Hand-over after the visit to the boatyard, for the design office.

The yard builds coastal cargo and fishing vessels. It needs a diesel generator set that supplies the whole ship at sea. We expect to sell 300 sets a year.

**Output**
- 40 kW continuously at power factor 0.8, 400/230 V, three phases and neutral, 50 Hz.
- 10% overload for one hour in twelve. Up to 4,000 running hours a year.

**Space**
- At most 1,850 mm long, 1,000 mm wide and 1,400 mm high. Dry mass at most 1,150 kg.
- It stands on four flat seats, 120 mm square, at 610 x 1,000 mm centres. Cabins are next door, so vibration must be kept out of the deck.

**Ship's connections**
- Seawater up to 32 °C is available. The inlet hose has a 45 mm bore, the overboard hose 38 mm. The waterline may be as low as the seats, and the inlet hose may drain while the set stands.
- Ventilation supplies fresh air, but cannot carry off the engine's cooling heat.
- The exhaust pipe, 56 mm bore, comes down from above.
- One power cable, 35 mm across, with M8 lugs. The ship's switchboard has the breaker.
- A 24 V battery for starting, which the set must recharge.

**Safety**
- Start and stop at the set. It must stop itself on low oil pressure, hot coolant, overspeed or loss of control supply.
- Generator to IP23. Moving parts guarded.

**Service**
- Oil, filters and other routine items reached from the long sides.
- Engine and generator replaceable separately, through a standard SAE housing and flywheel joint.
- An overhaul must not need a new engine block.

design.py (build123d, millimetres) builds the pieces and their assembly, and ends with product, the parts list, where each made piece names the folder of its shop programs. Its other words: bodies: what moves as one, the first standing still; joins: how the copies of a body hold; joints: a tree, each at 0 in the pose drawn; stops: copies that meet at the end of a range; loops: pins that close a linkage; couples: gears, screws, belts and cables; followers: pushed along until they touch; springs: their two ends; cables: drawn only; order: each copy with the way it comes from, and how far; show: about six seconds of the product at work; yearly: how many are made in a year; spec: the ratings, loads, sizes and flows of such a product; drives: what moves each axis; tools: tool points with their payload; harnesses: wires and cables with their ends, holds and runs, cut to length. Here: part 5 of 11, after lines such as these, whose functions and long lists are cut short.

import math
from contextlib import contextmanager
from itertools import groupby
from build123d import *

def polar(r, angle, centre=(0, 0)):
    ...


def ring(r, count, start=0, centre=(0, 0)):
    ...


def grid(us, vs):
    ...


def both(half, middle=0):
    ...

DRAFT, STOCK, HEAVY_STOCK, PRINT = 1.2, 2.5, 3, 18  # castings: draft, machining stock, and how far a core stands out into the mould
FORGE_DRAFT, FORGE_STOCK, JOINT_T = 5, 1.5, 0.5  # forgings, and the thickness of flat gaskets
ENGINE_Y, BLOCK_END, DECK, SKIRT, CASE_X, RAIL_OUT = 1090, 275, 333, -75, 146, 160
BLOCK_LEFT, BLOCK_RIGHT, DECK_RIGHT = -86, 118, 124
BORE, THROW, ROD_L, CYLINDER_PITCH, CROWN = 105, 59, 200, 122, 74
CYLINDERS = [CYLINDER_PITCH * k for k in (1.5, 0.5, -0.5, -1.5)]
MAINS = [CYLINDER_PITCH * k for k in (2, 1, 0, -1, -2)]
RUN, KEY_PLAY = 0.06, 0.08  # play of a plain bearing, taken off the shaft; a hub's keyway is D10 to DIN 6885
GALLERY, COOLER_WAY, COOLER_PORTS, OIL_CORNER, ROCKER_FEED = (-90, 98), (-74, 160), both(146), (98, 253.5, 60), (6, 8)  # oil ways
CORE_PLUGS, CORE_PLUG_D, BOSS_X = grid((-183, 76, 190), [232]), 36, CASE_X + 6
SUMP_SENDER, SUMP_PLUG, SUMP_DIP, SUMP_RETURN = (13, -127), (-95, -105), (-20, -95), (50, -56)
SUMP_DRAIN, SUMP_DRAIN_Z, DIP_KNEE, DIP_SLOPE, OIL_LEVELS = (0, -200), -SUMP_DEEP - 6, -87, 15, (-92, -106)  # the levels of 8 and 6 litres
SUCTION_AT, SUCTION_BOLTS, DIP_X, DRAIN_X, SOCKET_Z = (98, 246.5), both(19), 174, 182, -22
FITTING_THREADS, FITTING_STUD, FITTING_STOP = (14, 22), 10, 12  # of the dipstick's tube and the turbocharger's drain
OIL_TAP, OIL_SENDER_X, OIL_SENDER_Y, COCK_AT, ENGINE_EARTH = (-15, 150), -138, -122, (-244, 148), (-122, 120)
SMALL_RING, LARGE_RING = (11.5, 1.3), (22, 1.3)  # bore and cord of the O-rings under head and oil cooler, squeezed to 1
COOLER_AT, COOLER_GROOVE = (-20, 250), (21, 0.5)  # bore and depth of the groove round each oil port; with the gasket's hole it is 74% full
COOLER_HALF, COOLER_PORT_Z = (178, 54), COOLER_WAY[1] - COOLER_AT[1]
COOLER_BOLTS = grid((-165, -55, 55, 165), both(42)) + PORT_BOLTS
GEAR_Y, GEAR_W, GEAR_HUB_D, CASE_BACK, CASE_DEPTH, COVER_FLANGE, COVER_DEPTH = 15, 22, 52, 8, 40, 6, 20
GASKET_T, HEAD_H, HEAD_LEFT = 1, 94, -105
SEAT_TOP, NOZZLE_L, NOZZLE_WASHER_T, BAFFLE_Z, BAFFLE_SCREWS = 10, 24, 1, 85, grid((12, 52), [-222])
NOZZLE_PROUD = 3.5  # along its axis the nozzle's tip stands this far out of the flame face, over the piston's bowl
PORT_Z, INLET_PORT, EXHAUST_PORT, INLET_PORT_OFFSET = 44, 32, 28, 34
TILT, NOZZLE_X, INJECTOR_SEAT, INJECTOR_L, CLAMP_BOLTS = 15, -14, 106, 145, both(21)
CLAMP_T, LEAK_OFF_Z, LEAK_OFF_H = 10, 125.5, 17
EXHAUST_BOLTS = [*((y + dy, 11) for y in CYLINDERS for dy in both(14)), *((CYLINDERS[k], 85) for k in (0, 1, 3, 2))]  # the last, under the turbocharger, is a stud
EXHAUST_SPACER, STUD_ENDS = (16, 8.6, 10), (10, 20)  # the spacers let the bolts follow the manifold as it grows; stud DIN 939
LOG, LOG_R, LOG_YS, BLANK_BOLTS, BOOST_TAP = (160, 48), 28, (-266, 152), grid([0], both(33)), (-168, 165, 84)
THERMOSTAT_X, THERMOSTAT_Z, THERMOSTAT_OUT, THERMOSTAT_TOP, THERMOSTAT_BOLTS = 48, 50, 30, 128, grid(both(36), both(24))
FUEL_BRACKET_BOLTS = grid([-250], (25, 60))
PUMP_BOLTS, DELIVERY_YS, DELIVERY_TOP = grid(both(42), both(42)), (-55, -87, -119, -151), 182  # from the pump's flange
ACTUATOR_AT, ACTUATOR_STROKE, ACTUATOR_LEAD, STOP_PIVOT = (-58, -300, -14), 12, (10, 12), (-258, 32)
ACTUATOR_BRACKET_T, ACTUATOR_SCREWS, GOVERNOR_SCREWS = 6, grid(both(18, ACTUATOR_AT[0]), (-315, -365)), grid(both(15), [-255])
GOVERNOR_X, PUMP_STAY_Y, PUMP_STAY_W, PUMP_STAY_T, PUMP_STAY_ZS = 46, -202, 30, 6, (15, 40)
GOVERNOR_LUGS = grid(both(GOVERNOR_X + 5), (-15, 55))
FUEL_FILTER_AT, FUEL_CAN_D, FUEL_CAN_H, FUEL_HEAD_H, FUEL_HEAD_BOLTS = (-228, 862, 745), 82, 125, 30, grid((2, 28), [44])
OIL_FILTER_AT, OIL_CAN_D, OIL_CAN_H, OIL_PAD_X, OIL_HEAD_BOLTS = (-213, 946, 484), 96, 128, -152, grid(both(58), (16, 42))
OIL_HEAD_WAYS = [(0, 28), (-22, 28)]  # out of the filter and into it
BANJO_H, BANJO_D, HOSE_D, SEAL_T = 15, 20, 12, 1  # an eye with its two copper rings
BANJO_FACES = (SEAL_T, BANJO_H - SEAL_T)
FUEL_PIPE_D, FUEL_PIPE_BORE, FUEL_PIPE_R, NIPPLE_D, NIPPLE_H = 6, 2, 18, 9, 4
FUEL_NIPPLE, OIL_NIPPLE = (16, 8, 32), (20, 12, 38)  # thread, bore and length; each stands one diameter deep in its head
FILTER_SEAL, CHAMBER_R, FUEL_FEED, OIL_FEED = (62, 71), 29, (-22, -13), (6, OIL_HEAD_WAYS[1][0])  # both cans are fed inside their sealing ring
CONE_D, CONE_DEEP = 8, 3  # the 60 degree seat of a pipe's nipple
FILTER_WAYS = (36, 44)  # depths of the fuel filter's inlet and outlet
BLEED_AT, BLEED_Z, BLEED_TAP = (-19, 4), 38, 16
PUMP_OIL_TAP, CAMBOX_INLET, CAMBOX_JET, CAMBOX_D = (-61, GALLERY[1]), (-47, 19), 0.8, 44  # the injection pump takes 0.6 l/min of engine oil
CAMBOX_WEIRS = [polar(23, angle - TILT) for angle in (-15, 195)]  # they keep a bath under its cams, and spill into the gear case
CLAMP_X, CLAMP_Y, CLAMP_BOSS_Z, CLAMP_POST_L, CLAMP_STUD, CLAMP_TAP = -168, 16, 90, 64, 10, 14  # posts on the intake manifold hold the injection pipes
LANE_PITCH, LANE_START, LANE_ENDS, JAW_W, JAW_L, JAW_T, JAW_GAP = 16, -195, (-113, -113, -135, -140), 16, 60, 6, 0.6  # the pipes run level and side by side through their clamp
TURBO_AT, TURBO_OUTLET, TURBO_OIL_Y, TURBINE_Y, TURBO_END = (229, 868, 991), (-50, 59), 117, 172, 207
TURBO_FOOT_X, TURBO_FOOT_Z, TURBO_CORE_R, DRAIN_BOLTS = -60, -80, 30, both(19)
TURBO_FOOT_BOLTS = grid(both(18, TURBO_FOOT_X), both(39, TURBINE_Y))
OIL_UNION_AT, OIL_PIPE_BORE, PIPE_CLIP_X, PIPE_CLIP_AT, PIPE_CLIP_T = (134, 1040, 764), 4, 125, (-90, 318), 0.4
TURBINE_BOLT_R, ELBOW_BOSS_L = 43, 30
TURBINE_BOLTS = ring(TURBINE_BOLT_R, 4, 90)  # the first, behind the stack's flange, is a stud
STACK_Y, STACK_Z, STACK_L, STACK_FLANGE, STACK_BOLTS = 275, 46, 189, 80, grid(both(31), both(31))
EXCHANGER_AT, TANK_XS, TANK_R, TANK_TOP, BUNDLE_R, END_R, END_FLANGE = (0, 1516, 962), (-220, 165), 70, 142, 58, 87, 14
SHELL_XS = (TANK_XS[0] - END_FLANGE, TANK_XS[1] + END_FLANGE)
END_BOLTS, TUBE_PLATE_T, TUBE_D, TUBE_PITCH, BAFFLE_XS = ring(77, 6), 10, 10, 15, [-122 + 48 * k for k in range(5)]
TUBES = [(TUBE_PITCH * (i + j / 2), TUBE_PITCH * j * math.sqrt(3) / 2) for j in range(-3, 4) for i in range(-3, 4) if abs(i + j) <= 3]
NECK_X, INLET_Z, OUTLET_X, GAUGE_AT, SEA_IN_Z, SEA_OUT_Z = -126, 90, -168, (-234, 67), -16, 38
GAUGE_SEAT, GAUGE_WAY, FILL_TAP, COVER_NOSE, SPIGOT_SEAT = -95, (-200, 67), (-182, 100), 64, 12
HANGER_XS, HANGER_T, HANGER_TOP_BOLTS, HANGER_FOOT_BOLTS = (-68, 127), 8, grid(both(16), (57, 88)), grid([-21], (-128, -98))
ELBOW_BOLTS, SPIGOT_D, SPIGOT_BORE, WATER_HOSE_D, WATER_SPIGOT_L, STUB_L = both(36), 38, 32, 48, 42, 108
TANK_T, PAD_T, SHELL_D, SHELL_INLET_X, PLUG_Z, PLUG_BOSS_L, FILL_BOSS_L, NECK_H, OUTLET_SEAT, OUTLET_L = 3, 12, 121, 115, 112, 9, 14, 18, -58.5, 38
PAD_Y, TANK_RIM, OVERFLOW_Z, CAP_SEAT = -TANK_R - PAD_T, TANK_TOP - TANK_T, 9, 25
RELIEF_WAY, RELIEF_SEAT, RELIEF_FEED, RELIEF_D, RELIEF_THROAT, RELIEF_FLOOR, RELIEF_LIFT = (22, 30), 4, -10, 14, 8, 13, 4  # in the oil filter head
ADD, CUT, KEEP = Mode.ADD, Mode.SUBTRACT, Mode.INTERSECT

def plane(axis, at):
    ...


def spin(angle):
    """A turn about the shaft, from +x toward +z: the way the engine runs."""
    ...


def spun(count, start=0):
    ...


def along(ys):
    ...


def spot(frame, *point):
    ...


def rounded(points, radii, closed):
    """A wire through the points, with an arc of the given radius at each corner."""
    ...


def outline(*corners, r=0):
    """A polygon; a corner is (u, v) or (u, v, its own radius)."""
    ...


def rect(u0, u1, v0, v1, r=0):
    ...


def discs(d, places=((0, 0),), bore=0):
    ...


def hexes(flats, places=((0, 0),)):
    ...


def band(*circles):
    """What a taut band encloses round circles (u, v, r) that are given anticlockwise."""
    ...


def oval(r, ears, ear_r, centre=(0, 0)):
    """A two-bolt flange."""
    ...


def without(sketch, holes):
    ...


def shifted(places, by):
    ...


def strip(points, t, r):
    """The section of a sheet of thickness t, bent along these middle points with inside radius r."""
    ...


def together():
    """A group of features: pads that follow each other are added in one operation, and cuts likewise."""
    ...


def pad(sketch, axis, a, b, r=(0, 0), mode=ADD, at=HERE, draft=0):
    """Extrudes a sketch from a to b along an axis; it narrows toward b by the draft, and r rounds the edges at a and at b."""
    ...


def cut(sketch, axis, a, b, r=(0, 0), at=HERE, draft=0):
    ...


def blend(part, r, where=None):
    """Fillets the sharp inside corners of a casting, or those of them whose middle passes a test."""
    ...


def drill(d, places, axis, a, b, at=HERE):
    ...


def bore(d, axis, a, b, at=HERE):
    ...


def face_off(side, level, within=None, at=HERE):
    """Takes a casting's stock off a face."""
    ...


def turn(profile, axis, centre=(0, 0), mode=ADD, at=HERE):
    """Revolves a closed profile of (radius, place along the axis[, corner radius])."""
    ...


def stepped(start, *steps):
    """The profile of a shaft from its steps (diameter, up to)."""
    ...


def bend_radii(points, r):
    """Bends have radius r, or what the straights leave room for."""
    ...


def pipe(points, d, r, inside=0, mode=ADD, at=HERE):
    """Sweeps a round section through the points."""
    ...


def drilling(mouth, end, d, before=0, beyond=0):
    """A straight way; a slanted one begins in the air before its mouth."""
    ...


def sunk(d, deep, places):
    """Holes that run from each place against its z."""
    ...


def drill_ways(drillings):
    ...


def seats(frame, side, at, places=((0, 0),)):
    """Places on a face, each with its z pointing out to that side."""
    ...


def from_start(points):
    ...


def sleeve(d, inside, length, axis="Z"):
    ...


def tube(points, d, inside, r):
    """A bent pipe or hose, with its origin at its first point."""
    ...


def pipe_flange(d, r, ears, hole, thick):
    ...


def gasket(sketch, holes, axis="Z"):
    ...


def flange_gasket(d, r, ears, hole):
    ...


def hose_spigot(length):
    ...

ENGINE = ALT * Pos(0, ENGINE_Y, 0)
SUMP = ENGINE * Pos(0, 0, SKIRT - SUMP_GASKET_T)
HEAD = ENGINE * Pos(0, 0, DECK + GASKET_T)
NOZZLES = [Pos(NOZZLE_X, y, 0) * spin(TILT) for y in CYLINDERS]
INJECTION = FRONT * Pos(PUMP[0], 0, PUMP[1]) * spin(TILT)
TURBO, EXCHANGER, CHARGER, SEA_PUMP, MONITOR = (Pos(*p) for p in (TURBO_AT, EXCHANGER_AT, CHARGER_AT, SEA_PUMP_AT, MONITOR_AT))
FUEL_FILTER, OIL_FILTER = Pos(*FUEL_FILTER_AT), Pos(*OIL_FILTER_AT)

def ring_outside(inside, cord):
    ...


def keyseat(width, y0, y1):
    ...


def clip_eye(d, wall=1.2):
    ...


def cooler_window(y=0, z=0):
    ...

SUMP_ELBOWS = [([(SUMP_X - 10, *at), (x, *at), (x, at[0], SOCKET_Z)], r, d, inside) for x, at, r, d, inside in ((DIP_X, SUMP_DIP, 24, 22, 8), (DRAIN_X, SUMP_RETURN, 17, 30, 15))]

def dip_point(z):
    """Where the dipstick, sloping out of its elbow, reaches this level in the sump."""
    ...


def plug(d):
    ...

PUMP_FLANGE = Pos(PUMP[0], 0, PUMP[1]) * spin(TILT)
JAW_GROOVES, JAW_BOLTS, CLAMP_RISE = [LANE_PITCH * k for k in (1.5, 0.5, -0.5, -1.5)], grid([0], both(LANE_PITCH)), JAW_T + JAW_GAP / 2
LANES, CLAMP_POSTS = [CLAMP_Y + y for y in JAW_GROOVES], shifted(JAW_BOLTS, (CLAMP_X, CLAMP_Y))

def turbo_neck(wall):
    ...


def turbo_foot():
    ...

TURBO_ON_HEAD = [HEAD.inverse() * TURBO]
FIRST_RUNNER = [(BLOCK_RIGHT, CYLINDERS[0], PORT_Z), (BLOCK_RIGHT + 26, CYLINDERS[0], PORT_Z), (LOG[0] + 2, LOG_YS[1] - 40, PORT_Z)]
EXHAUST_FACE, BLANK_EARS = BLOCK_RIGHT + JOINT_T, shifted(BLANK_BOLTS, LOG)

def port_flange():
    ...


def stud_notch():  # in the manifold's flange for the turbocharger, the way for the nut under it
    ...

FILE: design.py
def exhaust_core():
    with BuildPart() as part, together():
        pad(discs(2 * LOG_R - 12, [LOG]), "Y", LOG_YS[0] - PRINT, LOG_YS[1] - 6, r=(0, 16))
        pad(discs(EXHAUST_PORT, grid(CYLINDERS[1:], [PORT_Z])), "X", BLOCK_RIGHT, LOG[0] - 6)
        pipe(FIRST_RUNNER, EXHAUST_PORT, 21)
        pad(discs(EXHAUST_PORT, grid(CYLINDERS, [PORT_Z])), "X", BLOCK_RIGHT - PRINT, BLOCK_RIGHT)
        pad(turbo_neck(7), "Z", TURBO_FOOT_Z - 48, TURBO_FOOT_Z + PRINT, at=TURBO_ON_HEAD)
    return part.part


def rough_exhaust_manifold():
    with BuildPart() as part:
        with together():
            pad(discs(2 * LOG_R, [LOG]), "Y", *LOG_YS, r=(0, 22))
            pad(discs(EXHAUST_PORT + 12, grid(CYLINDERS[1:], [PORT_Z])), "X", BLOCK_RIGHT, LOG[0] - 6)
            pipe(FIRST_RUNNER, EXHAUST_PORT + 10, 21)
            pad(port_flange(), "X", EXHAUST_FACE - STOCK, BLOCK_RIGHT + 8, at=along(CYLINDERS))
            pad(oval(LOG_R + 1, BLANK_EARS, 9, LOG), "Y", LOG_YS[0] + JOINT_T - STOCK, LOG_YS[0] + 12)
            pad(turbo_neck(0), "Z", TURBO_FOOT_Z - 56, TURBO_FOOT_Z, r=(8, 0), at=TURBO_ON_HEAD)
            pad(without(turbo_foot(), stud_notch()), "Z", TURBO_FOOT_Z - 12, TURBO_FOOT_Z - JOINT_T + STOCK, at=TURBO_ON_HEAD)
        add(exhaust_core(), mode=CUT)
        blend(part, 2.5, lambda p: p.Y > LOG_YS[0] + 13)
    return part.part


def make_exhaust_manifold():
    with BuildPart() as part:
        add(rough_exhaust_manifold())
        with together():
            face_off("-X", EXHAUST_FACE)
            face_off("-Y", LOG_YS[0] + JOINT_T)
            face_off("+Z", TURBO_FOOT_Z - JOINT_T, at=TURBO_ON_HEAD)
            drill(8, TURBO_FOOT_BOLTS, "Z", TURBO_FOOT_Z - 12, TURBO_FOOT_Z, at=TURBO_ON_HEAD)
            drill(9, EXHAUST_BOLTS, "X", BLOCK_RIGHT, BLOCK_RIGHT + 8)
            drill(10.5, [(y, z) for y, z in EXHAUST_BOLTS if abs(y) > CYLINDER_PITCH], "X", BLOCK_RIGHT, BLOCK_RIGHT + 8)  # the end flanges slide by 1 when hot
            drill(8, BLANK_EARS, "Y", LOG_YS[0], LOG_YS[0] + 12)
    return part.part


def make_port_gasket():
    bolts = [(y - CYLINDERS[0], z) for y, z in EXHAUST_BOLTS if y > MAINS[1]]
    return gasket(port_flange(), discs(EXHAUST_PORT + 1, [(0, PORT_Z)]) + discs(9, bolts), "X")


def make_exhaust_spacer():
    return sleeve(*EXHAUST_SPACER)


def make_exhaust_stud():
    with BuildPart() as part:
        pad(discs(8), "Z", -STUD_ENDS[0], STUD_ENDS[1])
    return part.part


def make_blank_gasket():
    return gasket(oval(LOG_R + 1, BLANK_BOLTS, 9), discs(2 * LOG_R - 11) + discs(9, BLANK_BOLTS), "Y")


def make_turbo_gasket():
    return gasket(turbo_foot(), turbo_neck(6.5) + discs(9, TURBO_FOOT_BOLTS))


def make_turbine_gasket():
    return gasket(discs(104), discs(55) + discs(9, TURBINE_BOLTS), "Y")


def make_manifold_blank():
    with BuildPart() as part:
        pad(without(oval(LOG_R + 1, BLANK_BOLTS, 9), discs(9, BLANK_BOLTS)), "Y", -6, 0)
    return part.part


def make_manifold_lagging():  # the room that the wound tape fills
    start, end = LOG_YS[0] + 16, LOG_YS[1] + 10
    waists = [p for y in (-122, 0) for p in ((40, y - 30, 60), (31.5, y, 20), (40, y + 30, 60))]
    with BuildPart() as part:
        turn([(0, start), (40, start, 10), *waists, (38, end, 32), (0, end)], "Y", at=[Pos(LOG[0], 0, LOG[1]) * spin(180)])
        cut(discs(2 * LOG_R, [LOG]), "Y", *LOG_YS, r=(0, 22))
        pipe(FIRST_RUNNER, EXHAUST_PORT + 11, 21, mode=CUT)
        cut(rect(BLOCK_RIGHT - 10, LOG[0] - 13, -10, 110), "Y", -27, 27, at=along(CYLINDERS))
        cut(turbo_neck(-1), "Z", TURBO_FOOT_Z - 57, TURBO_FOOT_Z, at=TURBO_ON_HEAD)
        cut(rect(*both(32, TURBO_FOOT_X), *both(52, TURBINE_Y)), "Z", TURBO_FOOT_Z - 13, TURBO_FOOT_Z, at=TURBO_ON_HEAD)
    return part.part


def stack_flange():
    return rect(*both(STACK_FLANGE / 2), *both(STACK_FLANGE / 2), 10)


STACK_REACH, STACK_FACE = STACK_Y - TURBO_END, STACK_Z - 2

def exhaust_elbow_core():
    with BuildPart() as part:
        pipe([(0, -PRINT, 0), (0, STACK_REACH, 0), (0, STACK_REACH, STACK_Z + PRINT)], 54, 35)
    return part.part


def rough_exhaust_elbow():
    with BuildPart() as part:
        pipe([(0, 0, 0), (0, STACK_REACH, 0), (0, STACK_REACH, STACK_FACE)], 66, 35)
        pad(discs(104), "Y", JOINT_T - STOCK, 10)
        pad(stack_flange(), "Z", STACK_FACE - 10, STACK_FACE + STOCK, at=along([STACK_REACH]))
        add(exhaust_elbow_core(), mode=CUT)
        blend(part, 2, lambda p: p.Y < 11)
        pad(outline((29, -8), (TURBINE_BOLT_R + 8, -8, 8), (TURBINE_BOLT_R + 8, 8, 8), (29, 8)), "Y", 10, ELBOW_BOSS_L, at=spun(4, 90)[1:])  # long bosses for the bolts
    return part.part


def make_exhaust_elbow():
    with BuildPart() as part:
        add(rough_exhaust_elbow())
        face_off("-Y", JOINT_T)
        face_off("+Z", STACK_FACE, rect(-50, 50, *both(50, STACK_REACH)))
        drill(9, TURBINE_BOLTS[:1], "Y", 0, 10)
        drill(9, TURBINE_BOLTS[1:], "Y", 0, ELBOW_BOSS_L)
        drill(9, STACK_BOLTS, "Z", STACK_FACE - 10, STACK_FACE, at=along([STACK_REACH]))
    return part.part


def make_exhaust_bellows():
    folds = [p for k in range(14) for z in [38 + 8 * k] for p in ((31.5, z, 3.5), (34.5, z + 4, 3.5))]
    with BuildPart() as part:
        turn([(28, 0), (34, 0), (34, 34), *folds, (31.5, 150, 3.5), (34, 154), (34, STACK_L), (28, STACK_L), (28, STACK_L - 8), (30, STACK_L - 8), (30, 8), (28, 8)], "Z")
        pad(without(stack_flange(), discs(60) + discs(9, STACK_BOLTS)), "Z", 0, 8, at=[Pos(0, 0, z) for z in (0, STACK_L - 8)])
    return part.part


def stack_plate(thick):
    with BuildPart() as part:
        pad(without(stack_flange(), discs(56) + discs(9, STACK_BOLTS)), "Z", 0, thick)
    return part.part


def make_exhaust_gasket():
    return stack_plate(2)


def make_counter_flange():
    return stack_plate(8)


DRAIN_TOP = TURBO * Pos(0, TURBO_OIL_Y, -TURBO_CORE_R - JOINT_T)
DRAIN_END = spot(SUMP, DRAIN_X, SUMP_RETURN[0], SOCKET_Z + FITTING_STOP)
DRAIN_PATH = [DRAIN_TOP.position, DRAIN_TOP.position - (0, 0, 150), (DRAIN_X, DRAIN_END.Y, 735), DRAIN_END]
DIP_END = spot(SUMP, DIP_X, SUMP_DIP[0], SOCKET_Z + FITTING_STOP)
DIP_PATH = [(160, 1318, 805), (160, 1318, 690), (162, 1095, 485), DIP_END + (0, 0, 39), DIP_END]


def make_turbo_drain_pipe():
    return tube(DRAIN_PATH, 18, 15, 40)


def make_drain_flange():  # for the turbocharger's drain and the oil pump's suction pipe
    return pipe_flange(18, 12, DRAIN_BOLTS, 6.6, 6)


def make_drain_gasket():
    return flange_gasket(16, 12, DRAIN_BOLTS, 6.6)


def make_dipstick_tube():
    return tube(DIP_PATH, 10, 8, 40)


def make_dipstick():
    home = Pos(*DIP_PATH[0]).inverse() * SUMP
    path = from_start(DIP_PATH[:-1]) + [spot(home, *dip_point(z)) for z in (DIP_KNEE, OIL_LEVELS[1] - 6)]
    with BuildPart() as part:
        sweep(Plane(path[0], z_dir=path[1]) * discs(2)[0], rounded(path, [0, *bend_radii(from_start(DIP_PATH), 40)[1:-1], SUMP_ELBOWS[0][1], 0], False))
        pad(discs(3.5), "X", -1, 1, at=[home * Pos(dip_point(z)) * spin(DIP_SLOPE) for z in OIL_LEVELS])  # crimped marks
    return part.part


def make_dipstick_grip():
    with BuildPart() as part:
        turn(stepped(-12, (8.3, 0), (13, 5), (7, 17)), "Z")
        pad(discs(34), "Y", -3, 3, r=(2, 2), at=[Pos(0, 0, 31)])
        drill(21, [(0, 31)], "Y", -3, 3)
        bore(1.9, "Z", -12, 0)
    return part.part


# ======== Fuel and oil ========


def injection_flange():
    return rect(*both(53), *both(53), 11)


def cone_seat(places):
    """The female 60 degree cone in which a pipe's nipple seals, ISO 2974."""
    turn([(0, 0), (CONE_D / 2, 0), (0, -CONE_D / 2 * math.sqrt(3))], "Z", mode=CUT, at=places)


def make_injection_pump():
    outlets = grid([0], DELIVERY_YS)
    with BuildPart() as part, together():
        turn(stepped(-40, (62, 0), (69.96, CASE_BACK)), "Y")
        pad(injection_flange(), "Y", -12, 0)
        pad(outline((-32, -40, 16), (32, -40, 16), (32, 122, 6), (-32, 122, 6)), "Y", -182, -36)
        pad(rect(-172, -46, 34, 80, 6), "X", -36, -32)  # tappet cover
        pad(hexes(10, grid((-160, -58), [57])), "X", -40, -36)
        pad([f for y in DELIVERY_YS for f in rect(-28, 28, *both(13, y), 10)], "Z", 122, 132)  # barrel flanges
        pad(hexes(10, grid(both(20), DELIVERY_YS)), "Z", 132, 140)
        pad(discs(22, outlets), "Z", 132, 152)
        pad(hexes(20, outlets), "Z", 152, DELIVERY_TOP - 14)
        pad(discs(12, outlets), "Z", DELIVERY_TOP - 14, DELIVERY_TOP)
        pad(outline((-GOVERNOR_X, -45, 14), (GOVERNOR_X, -45, 14), (GOVERNOR_X, 126, 34), (-GOVERNOR_X, 126, 34)), "Y", -276, -180, r=(8, 4))  # governor
        pad(outline((-50, -43, 14), (50, -43, 14), (50, 130, 38), (-50, 130, 38)), "Y", -232, -220)
        pad(rect(-30, 32, 22, 100, 12), "Y", -290, -276, r=(5, 0))
        pad(hexes(12, grid(both(20), [108])), "Y", -292, -270)
        pad(hexes(19, [(8, 38)]), "Y", -306, -290)
        pad(rect(-20, 24, 62, 80, 2), "Y", -292, -290)
        pad(discs(34, [(-252, 84)]), "X", -52, -40, r=(3, 0))
        pad(hexes(13, [(-252, 84)]), "X", -58, -52)
        pad(rect(-24, 24, -216, -176, 8), "Z", 120, 180, r=(0, 5))  # boost capsule
        pad(rect(-27, 27, 128, 177, 6), "Y", -221, -212)  # its diaphragm's cover and screws
        pad(hexes(8, grid(both(20), (140, 169))), "Y", -224.5, -221)
        pad(discs(13, GOVERNOR_LUGS), "Y", -232, -220)  # the screws of the governor's cover
        pad(hexes(8, GOVERNOR_LUGS), "Y", -235.5, -232)
        pad(band((-205, 20, 11), (-200, 112, 7)), "X", -58, -53)  # speed lever and its setting knob
        pad(discs(14, [(-205, 20)]), "X", -53, -40)
        pad(discs(10, [(-200, 108)]), "X", -84, -58)
        pad(rect(-138, -82, -40, 12, 10), "X", -44, -20)  # lift pump with hand primer and supply nipple
        pad(discs(42, [(-110, -15)]), "X", -78, -44, r=(5, 0))
        pad(discs(22, [(-58, -15)]), "Y", -148, -66)
        turn(stepped(-15, (18, 20), (24, 58), (28, 66)), "Z", (-58, -72))
        pad(discs(9, [(-58, -15)]), "Y", -170, -148)
        cut(band(*((*polar(3, a, PUMP_BOLTS[0]), 4.5) for a in (-45, 135))), "Y", -12, 0, at=spun(4))  # slots, to set the timing by 6 crank degrees each way
        bore(32, "Y", -30, CASE_BACK)
        drill(2, outlets, "Z", DELIVERY_TOP - 30, DELIVERY_TOP)
        cone_seat(seats(Pos(), "+Z", DELIVERY_TOP, outlets))
        drill(10, [STOP_PIVOT], "X", -50, -30)
        drill(6, GOVERNOR_SCREWS, "Z", -45, -28)
        drill(10, [(PUMP_STAY_Y, 0)], "X", GOVERNOR_X - 16, GOVERNOR_X)
        bore(10, "Z", -13, 0, at=PUMP_PORTS)
        drill_ways(CAMBOX_WAYS)
    return part.part


PUMP_PORTS = [*seats(Pos(), "-X", -78, [(-110, -15)]), *seats(Pos(), "+X", 32, [(-163, 100)]), *seats(Pos(), "-X", -32, [(-95, 100)]), *seats(Pos(), "+Z", 180, [(0, -196)]),
              *seats(Pos(), "-X", -32, [CAMBOX_INLET])]
LIFT_PORT, GALLERY_PORT, OVERFLOW_PORT, CAPSULE_PORT, CAMBOX_PORT = (INJECTION * port for port in PUMP_PORTS)
PUMP_OIL_PORT = seats(ENGINE, "-X", OIL_SENDER_X, [PUMP_OIL_TAP])[0]
CAMBOX_WAYS = [  # engine oil goes through a jet into the room of cams and governor, and out through the spigot
    drilling((-32, *CAMBOX_INLET), (0, *CAMBOX_INLET), CAMBOX_JET), drilling((0, -42, 0), (0, -240, 0), CAMBOX_D), *sunk(8, 60, seats(Pos(), "+Y", CASE_BACK, CAMBOX_WEIRS)),
]
FILTER_PORTS = [*seats(Pos(), "-Y", -46, [(-22, 16)]), *seats(Pos(), "-X", -42, [(4, 18)])]
FILTER_IN, FILTER_OUT = (FUEL_FILTER * port for port in FILTER_PORTS)
BOOST_PORT, OIL_PORT, TURBO_PORT = HEAD * Pos(*BOOST_TAP), seats(ENGINE, "+X", BOSS_X, [OIL_TAP])[0], TURBO * Pos(0, TURBO_OIL_Y, TURBO_CORE_R)


def make_pump_gasket():
    return gasket(injection_flange(), discs(70.5) + discs(9, PUMP_BOLTS), "Y")


def make_pump_stay():  # carries the governor's end of the pump on the block
    foot, (top, knee) = OIL_PAD_X - PUMP_STAY_T / 2, (spot(PUMP_FLANGE, GOVERNOR_X + PUMP_STAY_T / 2, 0, z) for z in (20, -40))
    with BuildPart() as part:
        pad(strip([(top.X, top.Z), (knee.X, knee.Z), (foot, 70), (foot, 0)], PUMP_STAY_T, 8), "Y", *both(PUMP_STAY_W / 2))
        drill(9, grid([0], PUMP_STAY_ZS), "X", OIL_PAD_X - PUMP_STAY_T, OIL_PAD_X)
        cut(band(*((0, z, 5.5) for z in both(3))), "X", GOVERNOR_X, GOVERNOR_X + PUMP_STAY_T, at=[PUMP_FLANGE])  # a slot, as the pump is turned to time it
    return part.part


def make_speed_knob():
    with BuildPart() as part:
        pad(discs(30), "X", -16, 0, r=(4, 2))
        drill(8, ring(17, 8), "X", -16, 0)
    return part.part


def make_injection_pump_shaft():
    end = GEAR_Y + GEAR_W - 0.5
    with BuildPart() as part:
        turn(stepped(-29.9, (32 - RUN, GEAR_Y), (25.02, end)), "Y")
        cut(keyseat(8, GEAR_Y + 1, GEAR_Y + 19), "Z", 8.5, 20)
        bore(12, "Y", end - 31, end)
    return part.part


def make_stop_lever():
    with BuildPart() as part:
        pad(discs(10 - RUN), "X", ACTUATOR_AT[0], -30.1)
        pad(band((0, 0, 9), (0, ACTUATOR_AT[2] - STOP_PIVOT[1] + 6, 3)) + discs(14, [(0, ACTUATOR_AT[2] - STOP_PIVOT[1])]), "X", *both(2.5, ACTUATOR_AT[0]))
    return part.part


def make_actuator():
    with BuildPart() as part:
        pad(rect(-31, 31, -31, 31, 4), "Y", -84, 0, r=(2, 2))
        pad(rect(-72, -14, -22, 22, 2), "X", -31.5, -31)
        pad(discs(6, grid(both(24), both(24))) + discs(14, [ACTUATOR_LEAD]), "Y", -87, -84)
        bore(12, "Y", -50, 0)
        drill(6, shifted(ACTUATOR_SCREWS, (-ACTUATOR_AT[0], -ACTUATOR_AT[1])), "Z", -31, -14)
    return part.part


def make_actuator_rod():
    tip = STOP_PIVOT[0] - 7 - ACTUATOR_AT[1]
    with BuildPart() as part:
        turn(stepped(-50, (12 - RUN, tip - 4), (16, tip)), "Y")
    return part.part


def make_actuator_bracket():
    with BuildPart() as part:
        pad(outline((-88, -380), (-28, -380), (-28, -315), (26, -280), (26, -243), (-52, -243), (-52, -218, 3), (-78, -218, 3), (-78, -290), (-88, -300), r=6), "Z", -ACTUATOR_BRACKET_T, 0)
        drill(6.6, ACTUATOR_SCREWS + GOVERNOR_SCREWS, "Z", -ACTUATOR_BRACKET_T, 0)
    return part.part


def make_injector():
    with BuildPart() as part:
        holder = stepped(1.5 - NOZZLE_PROUD, (7, NOZZLE_L - NOZZLE_PROUD), (17, INJECTOR_SEAT + 1), (14, INJECTOR_L - 12), (12, INJECTOR_L))
        turn([(0, -NOZZLE_PROUD), (1, -NOZZLE_PROUD), *holder[1:]], "Z")
        bore(2, "Z", 30, INJECTOR_L)
        cone_seat([Pos(0, 0, INJECTOR_L)])
        drill(1.5, [(0, LEAK_OFF_Z)], "X", 3, 7)  # leak-off from the spring's chamber
    return part.part


def make_injector_clamp():
    return pipe_flange(14.2, 15, CLAMP_BOLTS, 9, CLAMP_T)


LANE_Z = HEAD.position.Z + CLAMP_BOSS_Z + CLAMP_POST_L + CLAMP_RISE
FUEL_WAYS = [[(x, ENGINE_Y + y, LANE_Z) for x in (LANE_START, end)] for y, end in zip(LANES, LANE_ENDS)]  # clamped there, no pipe rings below 300 Hz
UP_TILT = spot(spin(TILT), 0, 0, 1)
DELIVERIES = [INJECTION * Pos(0, y, DELIVERY_TOP) for y in DELIVERY_YS]
INJECTOR_TOPS = [HEAD * nozzle * Pos(0, 0, INJECTOR_L) for nozzle in NOZZLES]


def injection_path(k):
    start, end = DELIVERIES[k].position, INJECTOR_TOPS[k].position
    return from_start([start, start + UP_TILT * 45, *FUEL_WAYS[k], end + UP_TILT * 40, end])


def injection_pipe(k):
    return tube(injection_path(k), FUEL_PIPE_D, FUEL_PIPE_BORE, FUEL_PIPE_R)


def make_pipe_nipple():  # brazed on once the nuts are on the pipe
    cone = [(CONE_D / 2 - CONE_DEEP / math.sqrt(3), -CONE_DEEP), (NIPPLE_D / 2, (NIPPLE_D - CONE_D) / 2 * math.sqrt(3))]
    with BuildPart() as part:
        turn([(0, -CONE_DEEP), *cone, (NIPPLE_D / 2, NIPPLE_H), (0, NIPPLE_H)], "Z")
        turn(stepped(-CONE_DEEP, (3, 0), (FUEL_PIPE_D + 0.05, NIPPLE_H)), "Z", mode=CUT)
    return part.part


def make_first_injection_pipe():
    return injection_pipe(0)


def make_second_injection_pipe():
    return injection_pipe(1)


def make_third_injection_pipe():
    return injection_pipe(2)


def make_fourth_injection_pipe():
    return injection_pipe(3)


def make_clamp_post():
    with BuildPart() as part:
        pad(hexes(13), "Z", 0, CLAMP_POST_L)
        turn(stepped(-CLAMP_STUD, (8, -2), (6.2, 0)), "Z")
        bore(6, "Z", CLAMP_POST_L - CLAMP_TAP, CLAMP_POST_L)
    return part.part


def make_pipe_clamp():  # one of two jaws, which close on the pipes before they meet
    with BuildPart() as part:
        pad(rect(*both(JAW_W / 2), *both(JAW_L / 2)), "Z", 0, JAW_T)
        drill(FUEL_PIPE_D, grid(JAW_GROOVES, [CLAMP_RISE]), "X", *both(JAW_W))
        drill(6.6, JAW_BOLTS, "Z", 0, JAW_T)
    return part.part


def make_union_nut():
    with BuildPart() as part:
        pad(hexes(17), "Z", -10, 8)
        turn(stepped(-10, (12, 0), (10, 4), (6.4, 8)), "Z", mode=CUT)
    return part.part


BANJO_BORE = stepped(0, (10.2, 3), (14, BANJO_H - 3), (10.2, BANJO_H))


def eye(port):
    return spot(port, 0, 0, BANJO_H / 2)


def banjo_line(start, points, end, d=HOSE_D):
    """A hose with a banjo eye on each port; its origin is the first port."""
    home = Pos(-start.position)
    path, eyes = [Vector(p) - start.position for p in (eye(start), *points, eye(end))], [home * start, home * end]
    with BuildPart() as part:
        pipe(path, d, 60, d / 2)
        pad(discs(BANJO_D), "Z", *BANJO_FACES, at=eyes)
        for centre, toward in (path[:2], path[:-3:-1]):
            pipe([centre, centre + (toward - centre).normalized() * (BANJO_D / 2 + 1)], d / 2 - 1, 0, mode=CUT)
        turn(BANJO_BORE, "Z", mode=CUT, at=eyes)
    return part.part


def make_lift_hose():
    climb = [spot(INJECTION, *p) for p in ((-85, -110, 45), (-74, -62, 130), (-52, -20, 205), (45, -20, 190))]
    return banjo_line(LIFT_PORT, [*climb, (-150, 1280, 812), (-150, 1010, 815), (-122, 895, 788), eye(FILTER_IN) + (140, 0, 0)], FILTER_IN)


def make_feed_hose():
    return banjo_line(FILTER_OUT, [eye(FILTER_OUT) + (0, 45, 0), (-200, 965, 790), (-175, 1040, 792), (-180, 1140, 792), spot(INJECTION, 39, -163, 170)], GALLERY_PORT)


def make_boost_hose():
    return banjo_line(BOOST_PORT, [eye(BOOST_PORT) + (-28, -35, 0), (-205, 1150, 885), (-222, 1115, 835), spot(INJECTION, 6, -240, 187)], CAPSULE_PORT)


def make_pump_oil_hose():  # from the main gallery, under the pump and up to its cambox
    under = [spot(INJECTION, x, CAMBOX_INLET[0] + y, -72) for x, y in ((5, -50), (-32 - BANJO_H / 2, 0))]
    return banjo_line(PUMP_OIL_PORT, [eye(PUMP_OIL_PORT) + (0, 28, -8), (-186, 1100, 538), *under], CAMBOX_PORT)


# The turbocharger's oil comes by a hose up the block's side
PIPE_CLIP = seats(ENGINE, "+X", PIPE_CLIP_X, [PIPE_CLIP_AT])[0] * Rot(0, 0, 90)
CLIPPED_X, _, CLIPPED_Z = spot(PIPE_CLIP, clip_eye(FUEL_PIPE_D)[0], 0, clip_eye(FUEL_PIPE_D, PIPE_CLIP_T)[1])
OIL_PIPE_PATH = [eye(TURBO_PORT) - (BANJO_D / 2, 0, 0), eye(TURBO_PORT) - (80, 0, 0), *((BLOCK_RIGHT + 4.5, ENGINE_Y + MAINS[3], z) for z in (925, 850)),
                 *((CLIPPED_X, y, CLIPPED_Z) for y in (ENGINE_Y + MAINS[3], OIL_UNION_AT[1] - 12)), OIL_UNION_AT]
OIL_UNION = Plane(OIL_UNION_AT, z_dir=Vector(OIL_PIPE_PATH[-2]) - OIL_UNION_AT).location


def make_turbo_oil_line():
    return tube(OIL_PIPE_PATH, FUEL_PIPE_D, OIL_PIPE_BORE, FUEL_PIPE_R)


def make_banjo_eye():
    with BuildPart() as part:
        pad(discs(BANJO_D), "Z", *BANJO_FACES)
        pad(discs(NIPPLE_D, [(0, BANJO_H / 2)]), "X", -18, 0)
        turn(stepped(-18, (FUEL_PIPE_D + 0.05, -BANJO_D / 2), (OIL_PIPE_BORE, 0)), "X", (0, BANJO_H / 2), CUT)
        turn(BANJO_BORE, "Z", mode=CUT)
    return part.part


def make_turbo_oil_hose():
    port, union = (Pos(-OIL_PORT.position) * place for place in (OIL_PORT, OIL_UNION))
    path = [eye(port), eye(port) + (0, -6, 34), spot(union, 0, 0, -62), spot(union, 0, 0, -40)]
    with BuildPart() as part:
        pipe(path, HOSE_D, 60, HOSE_D / 2)
        pad(discs(BANJO_D), "Z", *BANJO_FACES, at=[port])
        turn(stepped(-44, (15, -20), (12, 0)), "Z", at=[union])
        pad(hexes(17), "Z", -20, -12, at=[union])
        pipe([path[0], path[0] + (path[1] - path[0]).normalized() * (BANJO_D / 2 + 1)], HOSE_D / 2 - 1, 0, mode=CUT)
        turn(BANJO_BORE, "Z", mode=CUT, at=[port])
        bore(OIL_PIPE_BORE, "Z", -44, 0, at=[union])
        cone_seat([union])
    return part.part


def make_leak_off_line():
    home, level = Pos(-OVERFLOW_PORT.position), LEAK_OFF_Z
    rings = [home * HEAD * nozzle for nozzle in NOZZLES]
    arch = [eye(OVERFLOW_PORT), spot(INJECTION, -39, -92, 150), (-292, 1295, 810), (-275, 1315, 870), (-200, 1335, 940), (-100, 1350, 965)]
    path = [*(Vector(p) - OVERFLOW_PORT.position for p in arch), spot(rings[0], 0, 78, level), spot(rings[0], 0, 36, level)]
    with BuildPart() as part, together():
        pipe(path, HOSE_D, 60, 4)
        pipe([spot(rings[0], 0, 38, level), spot(rings[-1], 0, 0, level)], 5, 0, 3)
        pad(discs(22), "Z", *both(LEAK_OFF_H / 2, level), at=rings)
        pad(discs(BANJO_D), "Z", *BANJO_FACES, at=[home * OVERFLOW_PORT])
        pipe([path[0], path[0] - (0, 32, 0)], 8, 0)  # nipple for the return hose to the ship's tank
        pipe([path[0], path[0] - (0, 32, 0)], 5, 0, mode=CUT)
        bore(14.4, "Z", INJECTOR_SEAT, INJECTOR_L, at=rings)
        pad(discs(18, bore=14), "Z", -1, 1, at=[place * Pos(0, 0, z) for place in rings for z in both(5, level)])  # two O-rings, drawn squeezed, seal each eye on its injector
        bore(18, "Z", *both(2.5, level), at=rings)
        pipe([spot(rings[0], 0, 20, level), spot(rings[-1], 0, 0, level)], 2.5, 0, mode=CUT)
        pipe([path[0], path[0] + (path[1] - path[0]).normalized() * (BANJO_D / 2 + 1)], 3.5, 0, mode=CUT)
        turn(BANJO_BORE, "Z", mode=CUT, at=[home * OVERFLOW_PORT])
    return part.part


def filter_can(d, high, thread):
    with BuildPart() as part, together():
        turn([(0, -high), (d / 2 - 1, -high, 9), (d / 2 - 1, -7), (d / 2, -6), (d / 2, -1, 1.5), (0, -1)], "Z")
        pad(discs(FILTER_SEAL[1], bore=FILTER_SEAL[0]) + discs(thread + 6), "Z", -1, 0)  # its rubber ring and its threaded boss
        cut(rect(d / 2 - 2, d, -20, 20), "Z", -high, 22 - high, at=[Rot(0, 0, 24 * k + 12) for k in range(15)])  # flutes for the wrench
        bore(thread, "Z", 12 - high, 0)
        # the way in, down round the element and through it to the middle
        drill(6, ring(d / 4, 6), "Z", -12, 0)
        turn([(d / 4 - 4, -10), (d / 2 - 4, -10), (d / 2 - 4, 12 - high), (d / 2 - 9, 12 - high), (d / 2 - 9, -16), (d / 4 - 4, -16)], "Z", mode=CUT)
        drill(9, grid([0], (-40, -70, -100)), "X", *both(d / 2 - 7))
    return part.part


def make_fuel_filter():
    return filter_can(FUEL_CAN_D, FUEL_CAN_H, 16)


def make_oil_filter():
    return filter_can(OIL_CAN_D, OIL_CAN_H, 20)


FUEL_BRACKET_T = 6
FUEL_LUG_Y = ENGINE_Y - BLOCK_END + FUEL_BRACKET_T - FUEL_FILTER_AT[1]


def filter_chamber(inner, outer, deep):  # the ring from which a spin-on filter is fed
    turn([(inner, -STOCK), (inner + 1, deep, 3), (outer - 1, deep, 3), (outer, -STOCK)], "Z", mode=CUT)


def rough_fuel_filter_head():
    with BuildPart() as part:
        turn([(0, -STOCK), (FUEL_CAN_D / 2 + 0.5, -STOCK), (FUEL_CAN_D / 2, 16, 6), (0, 20)], "Z")
        pad(rect(-34, 34, -14, 22, 12), "Z", 9, FUEL_HEAD_H + 2, r=(0, 3))
        blend(part, 2)
        with together():
            for port, deep in zip(FILTER_PORTS, FILTER_WAYS):  # each boss runs on past the end of its fuel way
                pad(discs(22), "Z", -deep - 5, STOCK, at=[port])
            pad(rect(-10, 40, 6, 56, 8), "Y", FUEL_LUG_Y - STOCK, FUEL_LUG_Y + 15)
            pad(outline((FUEL_LUG_Y + 15, 10), (0, 10), (0, FUEL_HEAD_H - 4), (FUEL_LUG_Y + 15, 50)), "X", 11, 19)
            pad(discs(18, [BLEED_AT]), "Z", FUEL_HEAD_H, BLEED_Z + STOCK, draft=DRAFT)
            filter_chamber(14, CHAMBER_R, 8)
    return part.part


def make_fuel_filter_head():
    with BuildPart() as part:
        add(rough_fuel_filter_head())
        with together():
            face_off("-Z", 0)
            face_off("+Z", 0, at=FILTER_PORTS)
            face_off("-Y", FUEL_LUG_Y, rect(-10.5, 60, -10, 60))
            for port, deep in zip(FILTER_PORTS, FILTER_WAYS):  # fuel ways
                turn(stepped(-deep, (7, -13), (10, 0)), "Z", mode=CUT, at=[port])
            drill(6, [FUEL_FEED], "Z", 0, 18)
            face_off("+Z", BLEED_Z, discs(20, [BLEED_AT]))
            turn(stepped(FILTER_PORTS[1].position.Z, (6.8, BLEED_Z - BLEED_TAP), (8, BLEED_Z)), "Z", BLEED_AT, CUT)
            bore(12, "Z", 0, 23)
            bore(FUEL_NIPPLE[0], "Z", 0, FUEL_NIPPLE[0])
            drill(8, FUEL_HEAD_BOLTS, "Y", FUEL_LUG_Y, FUEL_LUG_Y + 15)
    return part.part


def make_fuel_filter_nipple():  # M16 x 1.5 filter spigot
    return sleeve(*FUEL_NIPPLE)


def make_oil_filter_nipple():  # M20 x 1.5 filter spigot
    return sleeve(*OIL_NIPPLE)


def make_fuel_filter_bracket():
    t, holes = FUEL_BRACKET_T, shifted(FUEL_HEAD_BOLTS, (FUEL_FILTER_AT[0] - HEAD_LEFT, FUEL_FILTER_AT[2] - HEAD.position.Z))
    with BuildPart() as part:
        pad(strip([(-t / 2, 40), (-t / 2, t / 2), (-135, t / 2)], t, 8), "Z", -40, 76)
        pad(outline((0, 6), (0, 76), (-22, 76), (-88, -4, 10), (-135, -4, 8), (-135, -38, 8), (-75, -38, 10), (-22, 6)), "Y", 0, 40, mode=KEEP)
        drill(9, holes, "Y", 0, t)
        drill(9, shifted(FUEL_BRACKET_BOLTS, (BLOCK_END, 0)), "X", -t, 0)
    return part.part


OIL_HEAD_REACH = OIL_PAD_X - OIL_FILTER_AT[0]


def oil_head_flange():
    return rect(-68, 68, 6, 52, 8)


def rough_oil_filter_head():
    with BuildPart() as part:
        with together():
            turn([(0, -STOCK), (OIL_CAN_D / 2 + 1, -STOCK), (OIL_CAN_D / 2, 24, 8), (0, 26)], "Z")
            pad(rect(-32, OIL_HEAD_REACH - 2, -36, 36, 20), "Z", 10, 50, r=(0, 8), draft=DRAFT)
            pad(oil_head_flange(), "X", OIL_HEAD_REACH - 10, OIL_HEAD_REACH - JOINT_T + STOCK)
            pad(discs(22, [(18, 18)]), "X", -54, 0)
            pad(discs(20, [(0, 38)]), "X", -40, 0)
        blend(part, 3, lambda p: p.X < OIL_HEAD_REACH - 11 and math.hypot(p.Y, p.Z - 38) > 10.5)
        filter_chamber(16, CHAMBER_R, 16)
    return part.part


def make_oil_filter_head():
    with BuildPart() as part:
        add(rough_oil_filter_head())
        with together():
            face_off("-Z", 0)
            face_off("+X", OIL_HEAD_REACH - JOINT_T)
            drill(8, [(18, 18)], "X", -54, -48)
            drill(8, [(0, 38)], "X", -40, -34)
            cut(discs(12) + discs(10, [OIL_FEED]), "Z", 0, 36)  # oil ways
            bore(OIL_NIPPLE[0], "Z", 0, OIL_NIPPLE[0])
            drill(11, OIL_HEAD_WAYS, "X", 0, OIL_HEAD_REACH)
            turn(stepped(RELIEF_FEED - 4, (RELIEF_THROAT, RELIEF_SEAT), (RELIEF_D, OIL_HEAD_REACH)), "X", RELIEF_WAY, CUT)
            drill(RELIEF_THROAT - 0.5, [(RELIEF_FEED, RELIEF_WAY[0])], "Z", 0, RELIEF_WAY[1])
            drill(9, OIL_HEAD_BOLTS, "X", OIL_HEAD_REACH - 10, OIL_HEAD_REACH)
    return part.part


def make_oil_head_gasket():
    return gasket(oil_head_flange(), discs(12, OIL_HEAD_WAYS) + discs(RELIEF_D, [RELIEF_WAY]) + discs(9, OIL_HEAD_BOLTS), "X")


def cooler_flange():
    (end, top), leg, foot = COOLER_HALF, COOLER_PORTS[1] - 31, COOLER_PORT_Z - 15
    half = [(leg, -top), (leg, foot), (end, foot), (end, top)]
    return outline(*half, *((-y, z) for y, z in half[::-1]), r=12)


def make_oil_cooler():
    port = COOLER_PORT_Z
    with BuildPart() as part:
        with together():
            pad(cooler_flange(), "X", -8, 0)
            pad(rect(-160, 160, -30, 30, 14), "X", -30, -8, r=(8, 0))
            pad([f for y in (-110, 0, 110) for f in rect(*both(4, y), -48, 48)], "X", -18, -8)
            pad([f for y in COOLER_PORTS for f in band((y, port, 10), (y, -20, 10))], "X", -20, -8, r=(4, 0))
            pad(hexes(22, grid(both(125), [0])), "X", -38, -30)
            pad(rect(-134, 134, -22, 2, 10), "X", 0, 24)  # the plate pack stands in the water jacket
            drill(9, COOLER_BOLTS, "X", -8, 0)
            drill(12, grid(COOLER_PORTS, [port]), "X", -15, 0)
            cut(discs(ring_outside(*LARGE_RING), grid(COOLER_PORTS, [port]), COOLER_GROOVE[0]), "X", -COOLER_GROOVE[1], 0)
        half = [(-11, COOLER_PORTS[1], port), (-11, COOLER_PORTS[1], -10), (-11, 115, -10), (12, 115, -10)]
        pipe([*half, *((x, -y, z) for x, y, z in half[::-1])], 11, 10, mode=CUT)
    return part.part


def make_cooler_gasket():
    return gasket(cooler_flange(), cooler_window() + discs(9, COOLER_BOLTS) + discs(ring_outside(*LARGE_RING), grid(COOLER_PORTS, [COOLER_PORT_Z])), "X")


SENDER_L, SENDER_MOUTH, SENDER_STUDS = 46, 20, grid([0], both(8))


def make_oil_sender():
    with BuildPart() as part:
        turn([(0, -10), (5, -10), (5, 10), (18, 10, 3), (18, SENDER_L, 3), (0, SENDER_L)], "Z")
        pad(discs(5, SENDER_STUDS), "Z", SENDER_L, SENDER_L + 9)
        pad(hexes(17), "Z", 0, 10)
    return part.part


def make_temperature_sender():
    with BuildPart() as part:
        turn(stepped(-22, (7, -10), (12, 8), (18, SENDER_MOUTH)), "Z")
        pad(hexes(19), "Z", 0, 8)
    return part.part


# ======== Cooling ========


def tank_section(r):
    return list((band((0, 0, r), (0, 2 * TANK_TOP, r))[0] & rect(-r - 1, r + 1, -r - 1, TANK_RIM)[0]).faces())


def make_exchanger_body():
    with BuildPart() as part:
        pad(without(tank_section(TANK_R), tank_section(TANK_R - TANK_T)), "X", *TANK_XS)
        cut(discs(40, [(THERMOSTAT_X, INLET_Z)]) + discs(8, [FILL_TAP, GAUGE_WAY]), "Y", -TANK_R, 0)
        loft([plane("Z", -r) * Pos(OUTLET_X, 0) * Face(Wire.make_ellipse(SPIGOT_D / 2 + 0.05, (SPIGOT_D / 2 + 0.05) * r / 64)) for r in (BUNDLE_R, TANK_R + 2)], ruled=True, mode=CUT)
    return part.part


def tank_end(*holes):
    with BuildPart() as part:
        pad(without(tank_section(TANK_R - TANK_T), [*discs(SHELL_D + 0.1), *holes]), "X", 0, TANK_T)
    return part.part


def make_left_tank_end():
    return tank_end()


def make_right_tank_end():
    return tank_end(*discs(22, [(0, PLUG_Z)]))


def make_tank_top():
    with BuildPart() as part:
        pad(without(rect(*TANK_XS, *both(TANK_R), 2), discs(CAP_SEAT, [(NECK_X, 0)])), "Z", 0, TANK_T)
    return part.part


def make_tank_plate():
    with BuildPart() as part:
        pad(rect(-40, 110, -30, 30, 6), "Z", 0, TANK_T)
    return part.part


def make_filler_neck():
    with BuildPart() as part:
        pad(discs(46, bore=36), "Z", 0, NECK_H)
        drill(8.6, [(0, OVERFLOW_Z)], "X", -30, 0)
    return part.part


def make_overflow_pipe():
    return sleeve(8.5, 5.5, 25, "X")


def make_plug_boss():
    return sleeve(34, 20, PLUG_BOSS_L)


def make_fill_boss():
    return sleeve(22, 10, FILL_BOSS_L)


def make_hanger_pad():
    with BuildPart() as part:
        pad(without(rect(-32, 32, 40, 108, 3), discs(10, HANGER_TOP_BOLTS)), "Y", 0, PAD_T)
    return part.part


def make_inlet_pad():
    with BuildPart() as part:
        pad(without(water_flange(), discs(40) + discs(8, grid(ELBOW_BOLTS, [0]))), "Y", 0, PAD_T)
    return part.part


def make_inlet_hood():  # leads the coolant from the inlet down under the level in the tank
    wall = TANK_T - TANK_R
    with BuildPart() as part:
        pad(strip([(-32, wall), (-32, wall + 22), (32, wall + 22), (32, wall)], 2, 2), "Z", GAUGE_AT[1] - 17, TANK_RIM - 0.5)
    return part.part


DIP_TUBE, DIP_TUBE_PATH = (8, 6, 16), [(0, -TANK_R, FILL_TAP[1]), (0, -34, FILL_TAP[1]), (0, -61, 30)]


def make_dip_tube():  # the fill line draws from under the level
    return tube(DIP_TUBE_PATH, *DIP_TUBE)


GAUGE_END, GAUGE_DRILLING = GAUGE_WAY[0] + 15, (-TANK_R - 9, GAUGE_WAY[1])


def rough_gauge_block():
    x, z = GAUGE_AT
    with BuildPart() as part:
        pad(outline((x - 14, z - 13, 12), (GAUGE_END, z - 13, 3), (GAUGE_END, z + 13, 3), (x - 14, z + 13, 12)), "Y", GAUGE_SEAT, -TANK_R)
    return part.part


def make_gauge_block():
    with BuildPart() as part:
        add(rough_gauge_block())
        drill(16, [GAUGE_AT], "Y", GAUGE_SEAT, GAUGE_SEAT + 16)
        drill(8, [GAUGE_WAY], "Y", -TANK_R - 13, -TANK_R)  # the way to the glass
        turn(stepped(GAUGE_AT[0], (5, GAUGE_END - 8), (6, GAUGE_END)), "X", GAUGE_DRILLING, CUT)
    return part.part


def make_outlet_spigot():
    return hose_spigot(OUTLET_L)


SEAL_ROOM = 3.6

def make_shell_tube():
    with BuildPart() as part:
        pad(discs(SHELL_D, bore=2 * BUNDLE_R), "X", SHELL_XS[0] + SEAL_ROOM, SHELL_XS[1] - SEAL_ROOM)
        drill(25, grid((SHELL_INLET_X, *both(30, SHELL_INLET_X)), [0]), "Z", -TANK_R, 0)  # it draws from the bottom of the tank, where there is no air
        drill(2.5, grid((OUTLET_X, BAFFLE_XS[2] + 10, SHELL_INLET_X), [0]), "Z", 0, TANK_R)  # vents
        drill(SPIGOT_BORE, [(OUTLET_X, 0)], "Z", -TANK_R, 0)
        drill(SPIGOT_D + 1, [(OUTLET_X, 0)], "Z", -TANK_R, OUTLET_SEAT)
    return part.part


def make_shell_flange():
    with BuildPart() as part:
        pad(without(discs(2 * END_R, bore=SHELL_D + 0.1), discs(8, END_BOLTS)), "X", 0, END_FLANGE)
    return part.part


def make_water_cover_gasket():
    return gasket(discs(2 * END_R), discs(2 * BUNDLE_R - 7) + discs(9, END_BOLTS), "X")


def make_tank_plug():
    return plug(20)


def make_level_gauge():
    with BuildPart() as part:
        turn([(0, -12), (8, -12), (8, 0), (27, 0), (27, 9, 3), (20, 9), (19, 15, 3), (10, 15), (9, 19, 2), (0, 19)], "Z")
        pad(rect(-32, 32, -7, 7, 3), "Z", 1, 6)
    return part.part


def make_pressure_cap():  # its sprung valve shuts the tank under the overflow pipe
    with BuildPart() as part:
        turn([*stepped(-NECK_H, (CAP_SEAT + 6, 2.5 - NECK_H), (18, -6))[:-1], (18, -6), (18, 0), (27, 0), (27, 3, 1), (0, 3)], "Z")
    return part.part


def water_cover_core(out):
    with BuildPart() as part:
        pad(discs(2 * BUNDLE_R - 8), "X", -PRINT * out, 48 * out, r=(0, 10))
    return part.part


def rough_water_cover(out, spigot_z):
    with BuildPart() as part:
        turn([(0, (JOINT_T - STOCK) * out), (END_R, (JOINT_T - STOCK) * out), (END_R - 0.3, 10 * out, 2), (68, 10 * out, 1.5), (66, 54 * out, 16), (0, 58 * out)], "X", at=[Rot(-90, 0, 0)])
        pad(discs(SPIGOT_D + 11, [(0, spigot_z)]), "X", 30 * out, (COVER_NOSE + STOCK) * out, draft=DRAFT)
        blend(part, 3)
        if out > 0:
            pad(outline((-20, -13.5), (13, -12.5, 12), (13, 12.5, 12), (-20, 13.5)), "Z", -12, 0, at=[ANODE])
        add(water_cover_core(out), mode=CUT)
    return part.part


def water_cover(out, spigot_z):
    add(rough_water_cover(out, spigot_z))
    for level, beyond in ((JOINT_T, -PRINT), (COVER_NOSE, COVER_NOSE + PRINT)):
        bore(3 * END_R, "X", level * out, beyond * out)
    turn(stepped(25 * out, (SPIGOT_BORE, (COVER_NOSE - SPIGOT_SEAT) * out), (SPIGOT_D + 0.1, COVER_NOSE * out)), "X", (0, spigot_z), CUT)
    drill(9, END_BOLTS, "X", 0, 10 * out)


ANODE = Rot(60, 0, 0) * Pos(28, 0, 71) * Rot(0, 2, 0)


def make_inlet_cover():
    with BuildPart() as part:
        water_cover(1, SEA_IN_Z)
        pad(discs(26), "Z", -12, 0, at=[ANODE])
        bore(16, "Z", -24, 0, at=[ANODE])
    return part.part


def make_outlet_cover():
    with BuildPart() as part:
        water_cover(-1, SEA_OUT_Z)
    return part.part


def make_water_spigot():
    return hose_spigot(WATER_SPIGOT_L)


def make_zinc_anode():
    with BuildPart() as part:
        turn(stepped(-48, (12, -14), (16, 0), (22, 2)), "Z")
        pad(hexes(17), "Z", 2, 11)
    return part.part


def make_tube_plate():
    with BuildPart() as part:
        pad(without(discs(2 * BUNDLE_R - 0.1), discs(TUBE_D + 0.1, TUBES)), "X", 0, TUBE_PLATE_T)
    return part.part


def make_baffle():
    with BuildPart() as part:
        pad(without(discs(2 * BUNDLE_R - 0.6), discs(TUBE_D + 0.1, TUBES) + rect(-60, 60, 32.5, 60)), "X", 0, 1.5)
    return part.part


def make_cooling_tube():
    return sleeve(TUBE_D, TUBE_D - 2, SHELL_XS[1] - SHELL_XS[0], "X")


def make_bundle_seal():
    with BuildPart() as part:
        Torus(BUNDLE_R + 1.5, 1.5)
    return part.part


HANGER_FOOT, HANGER_RIB_T = ENGINE_Y + BLOCK_END - EXCHANGER_AT[1], 6
HANGER_LINE = [*grid([PAD_Y - HANGER_T / 2], (108, -35)), *grid([HANGER_FOOT + HANGER_T / 2], (-68, -143))]


def make_exchanger_hanger():
    with BuildPart() as part:
        pad(strip(HANGER_LINE, HANGER_T, 12), "X", -32, 32)
        drill(11, HANGER_TOP_BOLTS + HANGER_FOOT_BOLTS, "Y", HANGER_FOOT, 0)
    return part.part
